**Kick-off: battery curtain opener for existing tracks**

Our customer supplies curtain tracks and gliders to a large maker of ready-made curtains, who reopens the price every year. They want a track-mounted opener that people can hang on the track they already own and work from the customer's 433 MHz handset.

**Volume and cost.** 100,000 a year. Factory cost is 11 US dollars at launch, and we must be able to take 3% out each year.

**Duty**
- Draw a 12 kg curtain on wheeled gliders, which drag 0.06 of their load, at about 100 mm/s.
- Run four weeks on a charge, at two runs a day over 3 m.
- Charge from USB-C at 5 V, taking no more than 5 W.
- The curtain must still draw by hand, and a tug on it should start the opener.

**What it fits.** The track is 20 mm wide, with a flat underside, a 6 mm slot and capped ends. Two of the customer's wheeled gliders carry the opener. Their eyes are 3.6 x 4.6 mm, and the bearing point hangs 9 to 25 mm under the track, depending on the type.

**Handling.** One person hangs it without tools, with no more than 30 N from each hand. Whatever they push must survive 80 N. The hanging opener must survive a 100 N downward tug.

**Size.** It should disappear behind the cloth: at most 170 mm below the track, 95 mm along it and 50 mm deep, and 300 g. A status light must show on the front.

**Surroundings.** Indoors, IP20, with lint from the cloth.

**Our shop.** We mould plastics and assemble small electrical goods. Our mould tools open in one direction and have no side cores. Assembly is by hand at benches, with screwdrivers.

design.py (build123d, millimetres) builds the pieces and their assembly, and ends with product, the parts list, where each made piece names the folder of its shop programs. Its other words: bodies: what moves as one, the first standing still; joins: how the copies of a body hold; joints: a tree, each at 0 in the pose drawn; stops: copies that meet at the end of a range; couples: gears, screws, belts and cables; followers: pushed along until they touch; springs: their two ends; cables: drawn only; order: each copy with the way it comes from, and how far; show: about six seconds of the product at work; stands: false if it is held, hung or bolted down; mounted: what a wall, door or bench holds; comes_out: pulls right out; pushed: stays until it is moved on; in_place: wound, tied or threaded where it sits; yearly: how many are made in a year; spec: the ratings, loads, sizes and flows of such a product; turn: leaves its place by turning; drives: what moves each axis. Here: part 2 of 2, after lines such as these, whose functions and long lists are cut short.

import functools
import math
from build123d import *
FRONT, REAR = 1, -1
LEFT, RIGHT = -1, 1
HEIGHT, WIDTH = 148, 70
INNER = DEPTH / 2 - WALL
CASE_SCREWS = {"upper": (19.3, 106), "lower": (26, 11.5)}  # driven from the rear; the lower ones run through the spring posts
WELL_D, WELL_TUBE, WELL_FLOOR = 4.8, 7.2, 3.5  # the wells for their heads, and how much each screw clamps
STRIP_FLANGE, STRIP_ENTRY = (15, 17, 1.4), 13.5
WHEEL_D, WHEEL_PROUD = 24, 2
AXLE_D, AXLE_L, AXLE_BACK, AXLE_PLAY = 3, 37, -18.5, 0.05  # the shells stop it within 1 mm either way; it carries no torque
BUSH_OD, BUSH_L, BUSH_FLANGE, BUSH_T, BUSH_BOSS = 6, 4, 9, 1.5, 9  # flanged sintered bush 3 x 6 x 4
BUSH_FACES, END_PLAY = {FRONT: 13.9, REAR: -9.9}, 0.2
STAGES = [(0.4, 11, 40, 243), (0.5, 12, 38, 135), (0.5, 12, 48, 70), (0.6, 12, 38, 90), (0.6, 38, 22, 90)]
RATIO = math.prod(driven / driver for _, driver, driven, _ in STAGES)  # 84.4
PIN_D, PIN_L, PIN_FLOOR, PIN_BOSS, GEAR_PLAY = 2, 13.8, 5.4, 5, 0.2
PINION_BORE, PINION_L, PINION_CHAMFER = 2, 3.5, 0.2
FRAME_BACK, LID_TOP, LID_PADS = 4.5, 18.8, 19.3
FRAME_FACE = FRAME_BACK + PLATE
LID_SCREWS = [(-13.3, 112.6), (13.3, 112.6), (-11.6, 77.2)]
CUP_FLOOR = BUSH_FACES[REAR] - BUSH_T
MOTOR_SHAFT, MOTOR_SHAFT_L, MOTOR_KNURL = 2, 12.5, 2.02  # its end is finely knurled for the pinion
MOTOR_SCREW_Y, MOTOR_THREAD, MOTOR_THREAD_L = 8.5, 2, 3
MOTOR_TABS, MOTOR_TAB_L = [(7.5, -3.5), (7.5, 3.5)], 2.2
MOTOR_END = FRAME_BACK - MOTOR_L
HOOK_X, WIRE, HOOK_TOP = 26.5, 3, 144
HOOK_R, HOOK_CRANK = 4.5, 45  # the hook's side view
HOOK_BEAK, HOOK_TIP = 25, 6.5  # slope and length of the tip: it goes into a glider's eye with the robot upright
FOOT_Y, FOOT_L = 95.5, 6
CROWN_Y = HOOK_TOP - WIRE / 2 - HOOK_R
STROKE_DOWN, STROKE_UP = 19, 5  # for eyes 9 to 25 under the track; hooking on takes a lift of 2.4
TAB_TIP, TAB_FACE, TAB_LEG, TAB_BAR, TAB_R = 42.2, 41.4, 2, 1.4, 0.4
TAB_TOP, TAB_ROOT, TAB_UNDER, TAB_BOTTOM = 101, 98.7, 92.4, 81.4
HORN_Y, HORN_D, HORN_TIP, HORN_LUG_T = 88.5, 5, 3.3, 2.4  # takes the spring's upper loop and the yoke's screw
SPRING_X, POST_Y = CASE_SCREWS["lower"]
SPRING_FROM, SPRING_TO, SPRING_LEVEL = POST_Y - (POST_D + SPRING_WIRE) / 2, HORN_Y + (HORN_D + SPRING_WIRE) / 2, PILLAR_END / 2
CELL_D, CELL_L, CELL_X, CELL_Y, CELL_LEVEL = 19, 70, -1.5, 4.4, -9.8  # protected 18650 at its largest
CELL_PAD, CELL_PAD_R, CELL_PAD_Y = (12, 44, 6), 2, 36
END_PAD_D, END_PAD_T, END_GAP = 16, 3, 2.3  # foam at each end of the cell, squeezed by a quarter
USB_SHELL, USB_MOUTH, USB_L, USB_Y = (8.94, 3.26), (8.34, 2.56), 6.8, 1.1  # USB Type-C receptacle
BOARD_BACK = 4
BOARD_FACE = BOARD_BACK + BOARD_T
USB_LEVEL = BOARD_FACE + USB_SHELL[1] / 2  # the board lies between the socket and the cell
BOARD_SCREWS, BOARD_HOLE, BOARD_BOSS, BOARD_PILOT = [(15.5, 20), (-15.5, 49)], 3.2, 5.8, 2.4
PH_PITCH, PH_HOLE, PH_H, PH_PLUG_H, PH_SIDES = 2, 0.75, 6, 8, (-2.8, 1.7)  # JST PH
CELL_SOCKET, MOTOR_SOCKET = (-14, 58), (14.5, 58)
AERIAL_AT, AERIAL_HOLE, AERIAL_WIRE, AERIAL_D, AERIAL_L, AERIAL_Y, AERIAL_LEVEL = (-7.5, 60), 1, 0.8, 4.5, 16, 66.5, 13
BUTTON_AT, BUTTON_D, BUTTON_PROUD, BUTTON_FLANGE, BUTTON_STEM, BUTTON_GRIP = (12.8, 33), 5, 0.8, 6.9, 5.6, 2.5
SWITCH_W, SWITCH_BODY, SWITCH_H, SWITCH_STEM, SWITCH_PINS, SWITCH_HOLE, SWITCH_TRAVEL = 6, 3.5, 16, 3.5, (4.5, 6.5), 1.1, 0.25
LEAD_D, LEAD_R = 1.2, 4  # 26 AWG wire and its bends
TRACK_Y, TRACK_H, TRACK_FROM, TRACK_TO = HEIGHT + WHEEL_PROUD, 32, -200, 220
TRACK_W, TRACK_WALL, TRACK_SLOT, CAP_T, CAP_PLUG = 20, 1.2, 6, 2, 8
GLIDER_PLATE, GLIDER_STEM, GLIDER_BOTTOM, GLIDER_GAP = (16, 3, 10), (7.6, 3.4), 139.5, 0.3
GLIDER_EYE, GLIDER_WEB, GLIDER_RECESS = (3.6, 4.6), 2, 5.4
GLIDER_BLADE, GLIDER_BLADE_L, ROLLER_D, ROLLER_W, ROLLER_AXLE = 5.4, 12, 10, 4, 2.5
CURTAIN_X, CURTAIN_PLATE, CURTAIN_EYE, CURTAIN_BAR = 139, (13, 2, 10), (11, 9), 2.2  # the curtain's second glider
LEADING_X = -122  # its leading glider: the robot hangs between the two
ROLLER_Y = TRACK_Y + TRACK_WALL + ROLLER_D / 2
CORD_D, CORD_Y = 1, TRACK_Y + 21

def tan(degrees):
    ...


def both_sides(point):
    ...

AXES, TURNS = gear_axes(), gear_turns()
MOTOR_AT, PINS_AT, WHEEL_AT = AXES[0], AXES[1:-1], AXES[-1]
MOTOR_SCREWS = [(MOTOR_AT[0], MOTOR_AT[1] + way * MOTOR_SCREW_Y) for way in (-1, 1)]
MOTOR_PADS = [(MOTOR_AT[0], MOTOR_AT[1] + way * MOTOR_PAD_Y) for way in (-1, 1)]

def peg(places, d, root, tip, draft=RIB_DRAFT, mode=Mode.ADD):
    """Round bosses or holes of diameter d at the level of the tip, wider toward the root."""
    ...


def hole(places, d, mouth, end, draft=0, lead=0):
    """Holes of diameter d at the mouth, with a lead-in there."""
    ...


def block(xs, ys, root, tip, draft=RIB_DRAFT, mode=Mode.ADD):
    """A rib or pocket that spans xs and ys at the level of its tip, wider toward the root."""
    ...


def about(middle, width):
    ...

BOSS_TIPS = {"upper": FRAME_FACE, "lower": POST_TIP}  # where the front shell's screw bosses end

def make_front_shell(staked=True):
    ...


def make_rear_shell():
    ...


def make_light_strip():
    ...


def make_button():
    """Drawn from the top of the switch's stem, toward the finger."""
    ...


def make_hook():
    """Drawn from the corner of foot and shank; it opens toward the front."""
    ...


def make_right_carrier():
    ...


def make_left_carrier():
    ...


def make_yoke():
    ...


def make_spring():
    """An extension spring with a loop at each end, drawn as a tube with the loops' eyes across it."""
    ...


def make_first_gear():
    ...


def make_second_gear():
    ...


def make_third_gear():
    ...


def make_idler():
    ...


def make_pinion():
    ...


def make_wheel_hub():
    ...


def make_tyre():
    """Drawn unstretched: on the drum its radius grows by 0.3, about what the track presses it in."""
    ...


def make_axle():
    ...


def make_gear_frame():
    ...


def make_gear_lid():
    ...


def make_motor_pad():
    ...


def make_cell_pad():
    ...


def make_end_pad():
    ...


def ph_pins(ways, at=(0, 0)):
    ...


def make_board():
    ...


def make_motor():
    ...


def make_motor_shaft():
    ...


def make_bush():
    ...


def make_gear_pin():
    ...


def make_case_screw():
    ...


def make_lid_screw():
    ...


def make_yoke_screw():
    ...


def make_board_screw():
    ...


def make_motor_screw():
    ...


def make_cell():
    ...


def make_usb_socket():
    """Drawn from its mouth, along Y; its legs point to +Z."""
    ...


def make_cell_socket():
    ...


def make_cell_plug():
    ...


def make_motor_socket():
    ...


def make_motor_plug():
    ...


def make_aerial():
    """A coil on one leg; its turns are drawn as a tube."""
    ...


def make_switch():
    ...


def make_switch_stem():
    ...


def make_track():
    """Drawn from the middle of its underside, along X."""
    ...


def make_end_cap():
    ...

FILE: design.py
def make_glider():
    """Drawn from the middle of the track's underside."""
    long, thick, wide = GLIDER_PLATE
    bottom, under = GLIDER_BOTTOM - TRACK_Y, -GLIDER_GAP - thick
    eye = CROWN_Y + math.sqrt((HOOK_R - WIRE / 2) ** 2 - (GLIDER_WEB / 2) ** 2) + GLIDER_EYE[1] / 2 - TRACK_Y
    with BuildPart() as glider:
        block(about(0, long), (under, -GLIDER_GAP), -wide / 2, wide / 2, 0)
        fillet(glider.edges().filter_by(Axis.Z).group_by(Axis.Y)[0], 0.6)
        block(about(0, GLIDER_STEM[0]), (bottom, under), -GLIDER_STEM[1] / 2, GLIDER_STEM[1] / 2, 0)
        block(about(0, GLIDER_BLADE_L), (-GLIDER_GAP, ROLLER_Y - TRACK_Y + 3), -GLIDER_BLADE / 2, GLIDER_BLADE / 2, 0)
        for side in (FRONT, REAR):
            block(about(0, GLIDER_RECESS), (bottom + 0.9, under), side * GLIDER_STEM[1] / 2, side * GLIDER_WEB / 2, 0, Mode.SUBTRACT)
        with BuildSketch():
            with Locations((0, eye)):
                SlotOverall(GLIDER_EYE[1], GLIDER_EYE[0], rotation=90)
        extrude(amount=wide, both=True, mode=Mode.SUBTRACT)
        hole([(0, ROLLER_Y - TRACK_Y)], ROLLER_AXLE + 0.1, -wide, wide)
    return glider.part


def make_curtain_glider():
    """Drawn from the middle of the track's underside."""
    long, thick, wide = CURTAIN_PLATE
    under = -GLIDER_GAP - thick
    with BuildPart() as glider:
        with BuildSketch():
            with Locations((0, under + CURTAIN_BAR - CURTAIN_EYE[1] / 2)):
                RectangleRounded(*CURTAIN_EYE, CURTAIN_BAR)
                RectangleRounded(*(size - 2 * CURTAIN_BAR for size in CURTAIN_EYE), 0.5, mode=Mode.SUBTRACT)
        extrude(amount=GLIDER_WEB / 2, both=True)
        block(about(0, long), (under, -GLIDER_GAP), -wide / 2, wide / 2, 0)
        block(about(0, GLIDER_BLADE_L), (-GLIDER_GAP, CORD_Y - TRACK_Y + 2), -GLIDER_BLADE / 2, GLIDER_BLADE / 2, 0)
        hole([(0, ROLLER_Y - TRACK_Y)], ROLLER_AXLE + 0.1, -wide, wide)  # it runs on rollers like the other two
        with Locations((0, CORD_Y - TRACK_Y, 0)):
            Cylinder(CORD_D / 2, long, rotation=(0, 90, 0), mode=Mode.SUBTRACT)
    return glider.part


def make_heading():
    with BuildPart() as cord:
        Cylinder(CORD_D / 2, CURTAIN_X - LEADING_X + GLIDER_BLADE_L, rotation=(0, 90, 0))
    return cord.part


def make_rollers():
    inner = TRACK_SLOT / 2
    with BuildPart() as rollers:
        Cylinder(ROLLER_AXLE / 2, 2 * inner)
        for side in (FRONT, REAR):
            peg([(0, 0)], ROLLER_D, side * inner, side * (inner + ROLLER_W), 0)
    return rollers.part


def make_curtain_rollers():
    return make_rollers()


# Placing

UPRIGHT, FLIPPED = Rot(-90, 0, 0), Rot(0, 180, 0)


def place(at=(0, 0), z=0, turn=0):
    return Location(Plane.XZ) * Pos(*at, z) * Rot(0, 0, turn)


def spot(at, z=0):
    return [at[0], -z, at[1]]


if __name__ == "__main__":
    hook, spring, bush, pin, pad = make_hook(), make_spring(), make_bush(), make_gear_pin(), make_motor_pad()
    case_screw, lid_screw, board_screw, motor_screw = make_case_screw(), make_lid_screw(), make_board_screw(), make_motor_screw()
    glider, rollers, cap = make_glider(), make_rollers(), make_end_cap()
    curtain_glider, curtain_rollers, yoke_screw, end_pad = make_curtain_glider(), make_curtain_rollers(), make_yoke_screw(), make_end_pad()
    assembly = Compound(children=[
        place(((TRACK_FROM + TRACK_TO) / 2, TRACK_Y)) * make_track(),  # Track-1
        place((TRACK_TO, TRACK_Y + TRACK_H / 2)) * FLIPPED * cap,  # End cap-1
        *[place(p) * glider for p in both_sides((HOOK_X, TRACK_Y))],  # Glider
        *[place(p) * rollers for p in both_sides((HOOK_X, ROLLER_Y))],  # Glider rollers
        *[place((x, TRACK_Y)) * curtain_glider for x in (CURTAIN_X, LEADING_X)],  # Curtain glider
        *[place((x, ROLLER_Y)) * curtain_rollers for x in (CURTAIN_X, LEADING_X)],  # Curtain rollers
        place(((CURTAIN_X + LEADING_X) / 2, CORD_Y)) * make_heading(),  # Heading-1
        place() * make_front_shell(),  # Front shell-1
        place() * make_rear_shell(),  # Rear shell-1
        place() * make_light_strip(),  # Light strip-1
        *[place(p, BOSS_TIPS[name] - WELL_FLOOR) * FLIPPED * case_screw for name, at in CASE_SCREWS.items() for p in both_sides(at)],  # Case screw
        *[place(p) * hook for p in both_sides((HOOK_X, FOOT_Y))],  # Hook
        place() * make_left_carrier(),  # Left carrier-1
        place() * make_right_carrier(),  # Right carrier-1
        place() * make_yoke(),  # Yoke-1
        *[place(p, HORN_TIP + WELL_FLOOR) * yoke_screw for p in both_sides((SPRING_X, HORN_Y))],  # Yoke screw
        *[place(p, SPRING_LEVEL) * UPRIGHT * spring for p in both_sides((SPRING_X, SPRING_FROM))],  # Spring
        place() * make_gear_frame(),  # Gear frame-1
        place() * make_gear_lid(),  # Gear lid-1
        *[place(p, FRAME_BACK) * FLIPPED * lid_screw for p in LID_SCREWS],  # Lid screw
        *[place(p, PIN_FLOOR) * pin for p in PINS_AT],  # Gear pin
        place(WHEEL_AT, CUP_FLOOR) * bush,  # Bush-1
        place(WHEEL_AT, BUSH_FACES[FRONT] + BUSH_T) * FLIPPED * bush,  # Bush-2
        place(MOTOR_AT, FRAME_BACK) * make_motor(),  # Motor-1
        place(MOTOR_AT, FRAME_BACK) * make_motor_shaft(),  # Motor shaft-1
        *[place(p, FRAME_FACE) * motor_screw for p in MOTOR_SCREWS],  # Motor screw
        *[place(p, -INNER) * pad for p in MOTOR_PADS],  # Motor pad
        place(MOTOR_AT, FRAME_BACK + MOTOR_SHAFT_L - PINION_L) * make_pinion(),  # Pinion-1
        place(AXES[1], turn=TURNS[1]) * make_first_gear(),  # First gear-1
        place(AXES[2], turn=TURNS[2]) * make_second_gear(),  # Second gear-1
        place(AXES[3], turn=TURNS[3]) * make_third_gear(),  # Third gear-1
        place(AXES[4], turn=TURNS[4]) * make_idler(),  # Idler-1
        place(WHEEL_AT, turn=TURNS[5]) * make_wheel_hub(),  # Wheel hub-1
        place(WHEEL_AT, turn=TURNS[5]) * make_tyre(),  # Tyre-1
        place(WHEEL_AT, AXLE_BACK) * make_axle(),  # Axle-1
        place((CELL_X, CELL_Y), CELL_LEVEL) * UPRIGHT * make_cell(),  # Cell-1
        place((CELL_X, CELL_PAD_Y), BOARD_BACK - CELL_PAD[2]) * make_cell_pad(),  # Cell pad-1
        *[place((CELL_X, y), CELL_LEVEL) * UPRIGHT * end_pad for y in (CELL_Y - END_PAD_T, CELL_Y + CELL_L)],  # End pad
        place(z=BOARD_BACK) * make_board(),  # Board-1
        *[place(p, BOARD_FACE) * board_screw for p in BOARD_SCREWS],  # Board screw
        place((0, USB_Y), USB_LEVEL) * FLIPPED * make_usb_socket(),  # USB socket-1
        place(CELL_SOCKET, BOARD_FACE) * make_cell_socket(),  # Cell socket-1
        place(CELL_SOCKET, BOARD_FACE) * make_cell_plug(),  # Cell plug-1
        place(MOTOR_SOCKET, BOARD_FACE) * make_motor_socket(),  # Motor socket-1
        place(MOTOR_SOCKET, BOARD_FACE) * make_motor_plug(),  # Motor plug-1
        place(AERIAL_AT, BOARD_FACE) * make_aerial(),  # Aerial-1
        place(BUTTON_AT, BOARD_BACK) * FLIPPED * make_switch(),  # Switch-1
        place(BUTTON_AT, BOARD_BACK) * FLIPPED * make_switch_stem(),  # Switch stem-1
        place(BUTTON_AT, BOARD_BACK - SWITCH_H) * FLIPPED * make_button(),  # Button-1
    ])


def copies(piece, count):
    return [f"{piece}-{k + 1}" for k in range(count)]


def made(name, material, finish, **more):
    return {name: {"folder": name.lower().replace(" ", "_"), "material": material, "finish": finish, **more}}


def bought(name, sold_as, material, finish, grams, **more):
    return {name: {"bought": sold_as, "material": material, "finish": finish, "grams": grams, **more}}


def hinge(name, at, on="robot", z=0):
    return {"name": name, "type": "hinge", "on": on, "moves": name, "at": spot(at, z), "axis": [0, -1, 0]}


def put(names, way, travel):
    return {"put": [names] if isinstance(names, str) else names, "from": way, "travel": travel}


def wire(colour, *points):
    """Points as (x, height, level), each with the way that the wire runs there."""
    return {"d": LEAD_D, "finish": f"{colour} plastic", "through": [["robot", spot(p[:2], p[2]), way] for p, way in points]}


TO_FRONT, TO_REAR, UP, DOWN, TO_LEFT, TO_RIGHT = [0, -1, 0], [0, 1, 0], [0, 0, 1], [0, 0, -1], [-1, 0, 0], [1, 0, 0]


def from_plug(pin):
    """Out of the plug, over the board's top edge and back to the rear shell."""
    x, y, top = *pin, BOARD_FACE + PH_PLUG_H
    return [((x, y, top), TO_FRONT), ((x, y + LEAD_R, top + LEAD_R), UP), ((x, y + 2 * LEAD_R, top), TO_REAR)]


def motor_wire(colour, pin, tab):
    x, y, run = pin[0], pin[1] + 2 * LEAD_R, MOTOR_END - LEAD_D
    end = (MOTOR_AT[0] + tab[0], MOTOR_AT[1] + tab[1] - 0.2, run)
    return wire(colour, *from_plug(pin), ((x, y, run + LEAD_R), TO_REAR), ((x, y + LEAD_R, run), UP), ((x, end[1] - 6, run), UP), (end, UP))


def cell_wire(colour, pin):
    """It leaves the cell's sleeve at the side, under the protection board."""
    x, y, bend = pin[0], pin[1] + 2 * LEAD_R, LEAD_R + 1
    z = CELL_LEVEL + math.sqrt((CELL_D / 2) ** 2 - (x + bend - CELL_X) ** 2)
    return wire(colour, *from_plug(pin), ((x, y, z + bend), TO_REAR), ((x + bend, y, z), TO_RIGHT))


WHITE, MOTOR, SWITCH = "#dcdcdc plastic", "small brushed DC motor 330, 5 V, 9000 rpm, 2.2 mN m, stall 2 A", "long-stem tact switch, 6 mm square, 16 high, 12 V 50 mA, 1.6 N"
GLIDER, CURTAIN_GLIDER = "wheeled curtain glider", "wheeled curtain glider with wide eye"
TRAIN = [("motor", "Pinion-1"), ("first gear", "First gear-1"), ("second gear", "Second gear-1"), ("third gear", "Third gear-1"), ("idler", "Idler-1"), ("wheel", "Wheel hub-1")]
HOOKS = [(LEFT, 1, "Left carrier-1"), (RIGHT, 2, "Right carrier-1")]
ROLLERS = [("left rollers", "Glider rollers-1", -HOOK_X, "hooks", "travel"), ("right rollers", "Glider rollers-2", HOOK_X, "hooks", "travel"),
           ("curtain rollers", "Curtain rollers-1", CURTAIN_X, "curtain", "curtain"), ("leading rollers", "Curtain rollers-2", LEADING_X, "curtain", "curtain")]
MOTOR_TORQUE, EFFICIENCY = 0.0022, 0.76
RATED_TORQUE = round(MOTOR_TORQUE * RATIO * EFFICIENCY, 3)  # 0.141 N m, or 11.8 N at the rim, at 104 mm/s
PEAK_TORQUE = 0.28  # at the controller's current limit of 1 A, which the cell's plug bears
# The track carries the 12 kg curtain on wheeled gliders, which drag 0.06 of their load: it takes 7.1 N to draw, the robot's own gliders 2.6 N,
# the tyre's rolling 1.2 N and a soft start of 2 s 0.6 N. On plain sliding gliders, at 0.2, the same pull draws about 4 kg.
PULL = 11.5
# The springs, less the robot's weight, press the tyre on with 41 N as drawn and 25 N in the lowest eye; at a friction of 0.6 it grips to 25 and 15 N.
# The controller stops the motor before the tyre slips: at 2.5 N (0.09 A) over the pull that it learnt for that place, and at 14 N (0.64 A) at most.
MM_PER_DEGREE = math.pi * WHEEL_D / 360
OFF_TRACK = TRACK_FROM - WIDTH / 2 - 5
BUTT = HOOK_X + (GLIDER_PLATE[0] + CURTAIN_PLATE[0]) / 2  # from the robot's middle to a curtain glider that it pushes
CURTAIN_RUN = TRACK_TO - CAP_PLUG - CURTAIN_X - CURTAIN_PLATE[0] / 2
HOOK_STROKE = {"range": [-STROKE_DOWN, STROKE_UP], "after": {"wheel": -OFF_TRACK / MM_PER_DEGREE}}

product = {
    "name": "Track-hung curtain robot",
    "yearly": 100000,
    "pieces": {
        **made("Front shell", "ABS", WHITE, set=True),
        **made("Rear shell", "ABS", WHITE),
        **made("Light strip", "PC", "#8fe8f5 plastic"),  # milky, and blue only while its lamps are lit
        **made("Button", "silicone", "#dcdcdc rubber"),
        **made("Hook", "stainless steel 304", "stainless steel"),
        **made("Left carrier", "acetal (POM)", WHITE),
        **made("Right carrier", "acetal (POM)", WHITE),
        **made("Yoke", "acetal (POM)", "white plastic"),
        **made("Spring", "spring steel", "steel"),
        **made("Gear frame", "PA6-GF30", "dark grey plastic"),
        **made("Gear lid", "PA6-GF30", "dark grey plastic"),
        **made("Pinion", "brass C360", "brass"),
        **made("First gear", "acetal (POM)", "white plastic"),
        **made("Second gear", "PA6", "#e8dfc0 plastic"),
        **made("Third gear", "acetal (POM)", "white plastic"),
        **made("Idler", "PA6", "#e8dfc0 plastic"),
        **made("Wheel hub", "acetal (POM)", "white plastic"),
        **made("Tyre", "rubber EPDM", "black rubber"),
        **made("Axle", "stainless steel 420", "steel"),
        **made("Motor pad", "silicone", "grey rubber"),
        **made("Cell pad", "foam", "black foam"),
        **made("End pad", "foam", "black foam"),
        **made("Board", "FR4", "green plastic"),
        **bought("Motor", MOTOR, "steel", "zinc steel", 33, threads=[
            {"male": False, "d": MOTOR_THREAD, "pitch": 0.4, "from": [0, y, 0], "to": [0, y, -MOTOR_THREAD_L]} for y in (-MOTOR_SCREW_Y, MOTOR_SCREW_Y)]),
        **bought("Motor shaft", MOTOR, "steel", "steel", 0.8),
        **bought("Bush", "flanged sintered bush 3 x 6 x 4, flange 9 x 1.5", "sintered bronze SINT-A50, oil-soaked", "bronze", 0.91),
        **bought("Gear pin", "needle roller 2 x 13.8, hardened and ground", "hardened steel, 60 HRC", "ground steel", 0.34),
        **bought("Cell", "lithium-ion cell 18650, 3.7 V, 2.6 Ah, with protection board, thermistor and leads", "steel", "blue plastic", 48),
        **bought("USB socket", "USB-C receptacle, 6 pins, 5 V 3 A", "stainless steel", "steel", 0.6),
        **bought("Cell socket", "JST PH header, 3 ways, 2 A", "PA6", "white plastic", 0.2),
        **bought("Cell plug", "JST PH plug, 3 ways, 2 A", "PA6", "white plastic", 0.2),
        **bought("Motor socket", "JST PH header, 2 ways, 2 A", "PA6", "white plastic", 0.15),
        **bought("Motor plug", "JST PH plug, 2 ways, 2 A", "PA6", "white plastic", 0.15),
        **bought("Aerial", "helical aerial, 433 MHz", "copper", "copper", 0.4),
        **bought("Switch", SWITCH, "PA6", "black plastic", 0.25),
        **bought("Switch stem", SWITCH, "acetal", "black plastic", 0.18),
        "Case screw": {"bought": "TAPPING 2.2x9.5"},
        "Lid screw": {"bought": "TAPPING 2.2x9.5"},
        "Yoke screw": {"bought": "TAPPING 2.2x9.5"},
        "Board screw": {"bought": "TAPPING 2.9x9.5"},
        "Motor screw": {"bought": "ISO7045 M2x4"},  # with a thread-locking patch
        # The customer's hardware: a short length of a track that is metres long and capped at both ends, without its cloth
        **bought("Track", "aluminium curtain track 20 x 32, slot 6", "aluminium", "#d6d4cf paint", 141),
        **bought("End cap", "end cap for curtain track 20 x 32", "PP", "#d6d4cf plastic", 3),
        **bought("Glider", GLIDER, "acetal", WHITE, 1.7),
        **bought("Glider rollers", GLIDER, "acetal", WHITE, 0.9),
        **bought("Curtain glider", CURTAIN_GLIDER, "acetal", WHITE, 1.8),
        **bought("Curtain rollers", CURTAIN_GLIDER, "acetal", WHITE, 0.9),
        **bought("Heading", "curtain heading cord, 1 mm", "polyester cord", "white fabric", 0.2),
    },
    "bodies": {
        "track": ["Track-1", "End cap-1"],
        "robot": ["Front shell-1", "Rear shell-1", "Light strip-1", *copies("Case screw", 4), *copies("Spring", 2),
                  "Gear frame-1", "Gear lid-1", *copies("Lid screw", 3), *copies("Gear pin", 4), *copies("Bush", 2),
                  "Motor-1", *copies("Motor screw", 2), *copies("Motor pad", 2), "Cell-1", "Cell pad-1", *copies("End pad", 2), "Board-1", *copies("Board screw", 2),
                  "USB socket-1", "Cell socket-1", "Cell plug-1", "Motor socket-1", "Motor plug-1", "Aerial-1", "Switch-1"],
        "motor": ["Motor shaft-1", "Pinion-1"],
        **{body: [gear] for body, gear in TRAIN[1:-1]},
        "wheel": ["Wheel hub-1", "Tyre-1", "Axle-1"],
        "hooks": [*copies("Hook", 2), "Left carrier-1", "Right carrier-1", "Yoke-1", *copies("Yoke screw", 2), *copies("Glider", 2)],
        "curtain": [*copies("Curtain glider", 2), "Heading-1"],
        **{body: [copy] for body, copy, *_ in ROLLERS},
        "button": ["Button-1", "Switch stem-1"],
    },
    "joins": [
        ["End cap-1", "Track-1", "press"],
        ["Front shell-1", "Light strip-1", "stake"],
        *[[f"Hook-{k}", carrier, "press"] for _, k, carrier in HOOKS],  # it lies between the saddle and a finger of the yoke
        *[[f"Hook-{k}", f"Glider-{k}", "linked"] for k in (1, 2)],
        *[["Heading-1", glider, "tie"] for glider in copies("Curtain glider", 2)],
        *[[pad, "Cell-1", "glue"] for pad in ("Cell pad-1", *copies("End pad", 2))],  # self-adhesive
        *[[pin, "Gear frame-1", "press"] for pin in copies("Gear pin", 4)],
        # Bushes and axle are tight by less than moulding scatters; their flanges and the shells trap those that come out a slip fit
        ["Bush-1", "Gear frame-1", "press"], ["Bush-2", "Gear lid-1", "press"],
        ["Pinion-1", "Motor shaft-1", "press"], ["Axle-1", "Wheel hub-1", "press"], ["Tyre-1", "Wheel hub-1", "press"],
        ["Button-1", "Switch stem-1", "press"],
        *[[part, "Board-1", "solder"] for part in ("USB socket-1", "Cell socket-1", "Motor socket-1", "Aerial-1", "Switch-1")],
        ["Cell plug-1", "Cell socket-1", "press"], ["Motor plug-1", "Motor socket-1", "press"],  # held by their friction locks
    ],
    "joints": [
        {"name": "travel", "type": "slide", "on": "track", "moves": "hooks", "at": spot((0, TRACK_Y)), "axis": TO_RIGHT,
         "range": [OFF_TRACK, CURTAIN_X - BUTT + CURTAIN_RUN], "comes_out": True},
        {"name": "curtain", "type": "slide", "on": "track", "moves": "curtain", "at": spot((CURTAIN_X, TRACK_Y)), "axis": TO_RIGHT,
         "range": [OFF_TRACK - BUTT - LEADING_X, CURTAIN_RUN], "comes_out": True},
        {"name": "hooks", "type": "slide", "on": "hooks", "moves": "robot", "at": spot((0, TAB_UNDER)), "axis": DOWN, **HOOK_STROKE},
        *[hinge(body, at) for (body, _), at in zip(TRAIN, AXES)],
        *[hinge(body, (x, ROLLER_Y), on) for body, _, x, on, _ in ROLLERS],
        {"name": "button", "type": "slide", "on": "robot", "moves": "button", "at": spot(BUTTON_AT, -INNER), "axis": TO_FRONT, "range": [0, SWITCH_TRAVEL]},
    ],
    "stops": [{"joint": "hooks", "at": end, "between": [carrier, "Rear shell-1"]} for _, _, carrier in HOOKS for end in (-STROKE_DOWN, STROKE_UP)],
    "couples": [  # the motor turns the wheel; the train is listed from the wheel back
        *[{"follows": TRAIN[k][0], "drive": TRAIN[k + 1][0], "ratio": -driven / driver, "between": [TRAIN[k][1], TRAIN[k + 1][1]]}
          for k, (_, driver, driven, _) in reversed(list(enumerate(STAGES)))],
        {"follows": "travel", "drive": "wheel", "friction": True, "between": ["Track-1", "Tyre-1"]},
        *[{"follows": body, "drive": joint, "friction": True, "between": [copy, "Track-1"]} for body, copy, _, _, joint in ROLLERS],
    ],
    "followers": [  # the right glider pushes the curtain open, and the left one pushes it shut
        {"joint": "curtain", "between": ["Curtain glider-1", "Glider-2"], "pushed": True},
        {"joint": "curtain", "between": ["Curtain glider-2", "Glider-1"], "pushed": True},
    ],
    "drives": [{"joint": "wheel", "by": ["Motor-1", "Motor shaft-1"], "rated": RATED_TORQUE, "peak": PEAK_TORQUE, "speed": 495}],
    "springs": [{"copy": f"Spring-{k}", "from": ["robot", spot((hand * SPRING_X, SPRING_FROM), SPRING_LEVEL)], "to": ["hooks", spot((hand * SPRING_X, SPRING_TO), SPRING_LEVEL)]}
                for hand, k, _ in HOOKS],
    # Rails
    #   VBUS, 5 V 1 A: from the USB socket to the charger, which gives the cell 0.6 A and lights the red lamp
    #   VSYS, 3.7 V 1.9 A: from the cell by its red and black wires and a 2.5 A fuse; the yellow wire brings its thermistor to the charger
    #   +5V, 1 A: from the boost stage on VSYS to the H-bridge; in standby it falls to the cell's voltage. A suppressor holds it under 8 V when a hand drives the motor
    #   +3V3, 0.25 A: from a regulator on VSYS to the controller, the shunt's amplifier, the receiver, the blue lamps and the buzzer
    # Motor: on the H-bridge by its red and black wires and a JST PH plug; at rest the bridge is open, so that the curtain can be drawn by hand
    # Position: the controller's comparator counts the commutator's ripple on the amplified shunt, 6 pulses a motor turn or 0.15 mm each, and stops at the taught places
    # Ends: the same signal, smoothed, 2 V an ampere, trips at an end cap and sets the count there; a run also ends after 1.2 times its taught time
    # Tug: the motor's two leads wake the controller through two inputs when the curtain is pulled, and it drives on that way
    # Other sensors: the cell's divider, on an analogue input; the aerial, on the receiver for the handset, which is left out
    # Button: on the board, on an input of the controller; a press stops the motor
    "cables": [  # soldered to the motor's tabs and to the cell's protection board before these go in
        *[motor_wire(colour, pin, tab) for colour, pin, tab in zip(("red", "black"), ph_pins(2, MOTOR_SOCKET), reversed(MOTOR_TABS))],
        *[cell_wire(colour, pin) for colour, pin in zip(("red", "black", "yellow"), ph_pins(3, CELL_SOCKET))],
    ],
    "order": [
        {"group": "drive", "steps": [
            {"put": ["Gear frame-1"]},
            put([*copies("Gear pin", 4), "Bush-1"], TO_FRONT, 25),
            {"group": "motor", "steps": [{"put": ["Motor-1", "Motor shaft-1"]}, put("Pinion-1", TO_FRONT, 10)]},
            put("@motor", TO_REAR, 20),
            put(copies("Motor screw", 2), TO_FRONT, 20),
            {"group": "wheel", "steps": [{"put": ["Wheel hub-1"]}, put("Axle-1", TO_FRONT, 40), put("Tyre-1", TO_REAR, 25)]},
            put("@wheel", TO_FRONT, 35),
            put("Idler-1", TO_FRONT, 15),
            put("Second gear-1", TO_FRONT, 15),
            put(["First gear-1", "Third gear-1"], TO_FRONT, 15),
            {"group": "lid", "steps": [{"put": ["Gear lid-1"]}, put("Bush-2", TO_REAR, 15)]},
            put("@lid", TO_FRONT, 20),
            put(copies("Lid screw", 3), TO_REAR, 30),
        ]},
        {"group": "board", "steps": [
            {"put": ["Board-1"]},
            put(["Switch-1", "Switch stem-1"], TO_REAR, 10),
            put(["USB socket-1", "Cell socket-1", "Motor socket-1", "Aerial-1"], TO_FRONT, 10),
            put("Button-1", TO_REAR, 10),
        ]},
        {"group": "robot", "steps": [
            {"put": ["Rear shell-1"]},
            put(copies("Motor pad", 2), TO_FRONT, 30),
            {"group": "cell", "steps": [{"put": ["Cell-1"]}, put("End pad-1", DOWN, 10), put("End pad-2", UP, 10)]},
            put("@cell", TO_FRONT, 30),
            put("Cell pad-1", TO_FRONT, 15),
            put("@drive", TO_FRONT, 30),
            put("@board", TO_FRONT, 30),
            put([*copies("Board screw", 2), "Cell plug-1", "Motor plug-1"], TO_FRONT, 20),
            # On the bench the slack springs are dropped over the horns and the yoke is screwed down on them, which makes their upper loops captive
            {"group": "slider", "steps": [
                {"put": ["Yoke-1"]},
                *[step for _, k, carrier in HOOKS for step in (
                    {"group": f"hook {k}", "steps": [{"put": [carrier]}, put([f"Hook-{k}", f"Spring-{k}"], TO_FRONT, 20)]}, put(f"@hook {k}", TO_REAR, 15))],
                put(copies("Yoke screw", 2), TO_FRONT, 20),
            ]},
            put("@slider", TO_FRONT, 30),
            {"group": "front", "steps": [{"put": ["Front shell-1"]}, {"put": ["Light strip-1"], "path": [[0, INNER - STRIP_FLANGE[2] - STRIP_ENTRY - 0.2, 0], [0, 0, 2], [0, 25, 0]]}]},
            put("@front", TO_FRONT, 25),
            put(copies("Case screw", 4), TO_REAR, 35),
            *[{"put": [f"Glider-{k}", f"Glider rollers-{k}"], "turn": {"at": spot((hand * HOOK_X, CROWN_Y)), "axis": TO_RIGHT, "angle": HOOK_BEAK},
               "path": [spot((0, -20 * tan(HOOK_BEAK)), 20)]} for hand, k, _ in HOOKS],
        ]},
        {"put": ["Track-1"]},
        put(["Curtain glider-1", "Curtain rollers-1"], TO_RIGHT, 100),
        put("@robot", TO_LEFT, 250),
        put(["Curtain glider-2", "Curtain rollers-2"], TO_LEFT, 100),
        {"put": ["Heading-1"], "in_place": "threaded"},
        put("End cap-1", TO_RIGHT, 15),
    ],
    "show": [
        {"move": {"hooks": STROKE_UP}, "seconds": 0.5},
        {"move": {"hooks": 0}, "seconds": 0.4},
        {"light": True, "seconds": 0.3},
        {"move": {"wheel": -770}, "seconds": 1.8},
        {"move": {"wheel": -(LEADING_X + BUTT) / MM_PER_DEGREE}, "seconds": 2.6},
        {"move": {"wheel": 0}, "seconds": 0.9},
    ],
    "stands": False,
    "mounted": ["Track-1"],
    "spec": {
        "grams": 400,  # an estimate: 245 for the robot and 155 for the length of track with its gliders
        "volts": 5, "watts": 5, "ip": 20,
        "work": [{"drive": "wheel", "by": "motor", "out": "travel", "travel": 75, "newtons": PULL, "rated": 1000 * RATED_TORQUE}],  # at each turn
        "loads": [{"joint": "wheel", "newton_metres": PEAK_TORQUE},
                  *[{"on": carrier, "newtons": 80, "way": UP, "at": spot((hand * (TAB_FACE - TAB_LEG), TAB_BOTTOM))} for hand, _, carrier in HOOKS],  # a thumb
                  {"on": "Front shell-1", "newtons": 100, "way": DOWN}],  # a tug on the hanging robot
    },
}
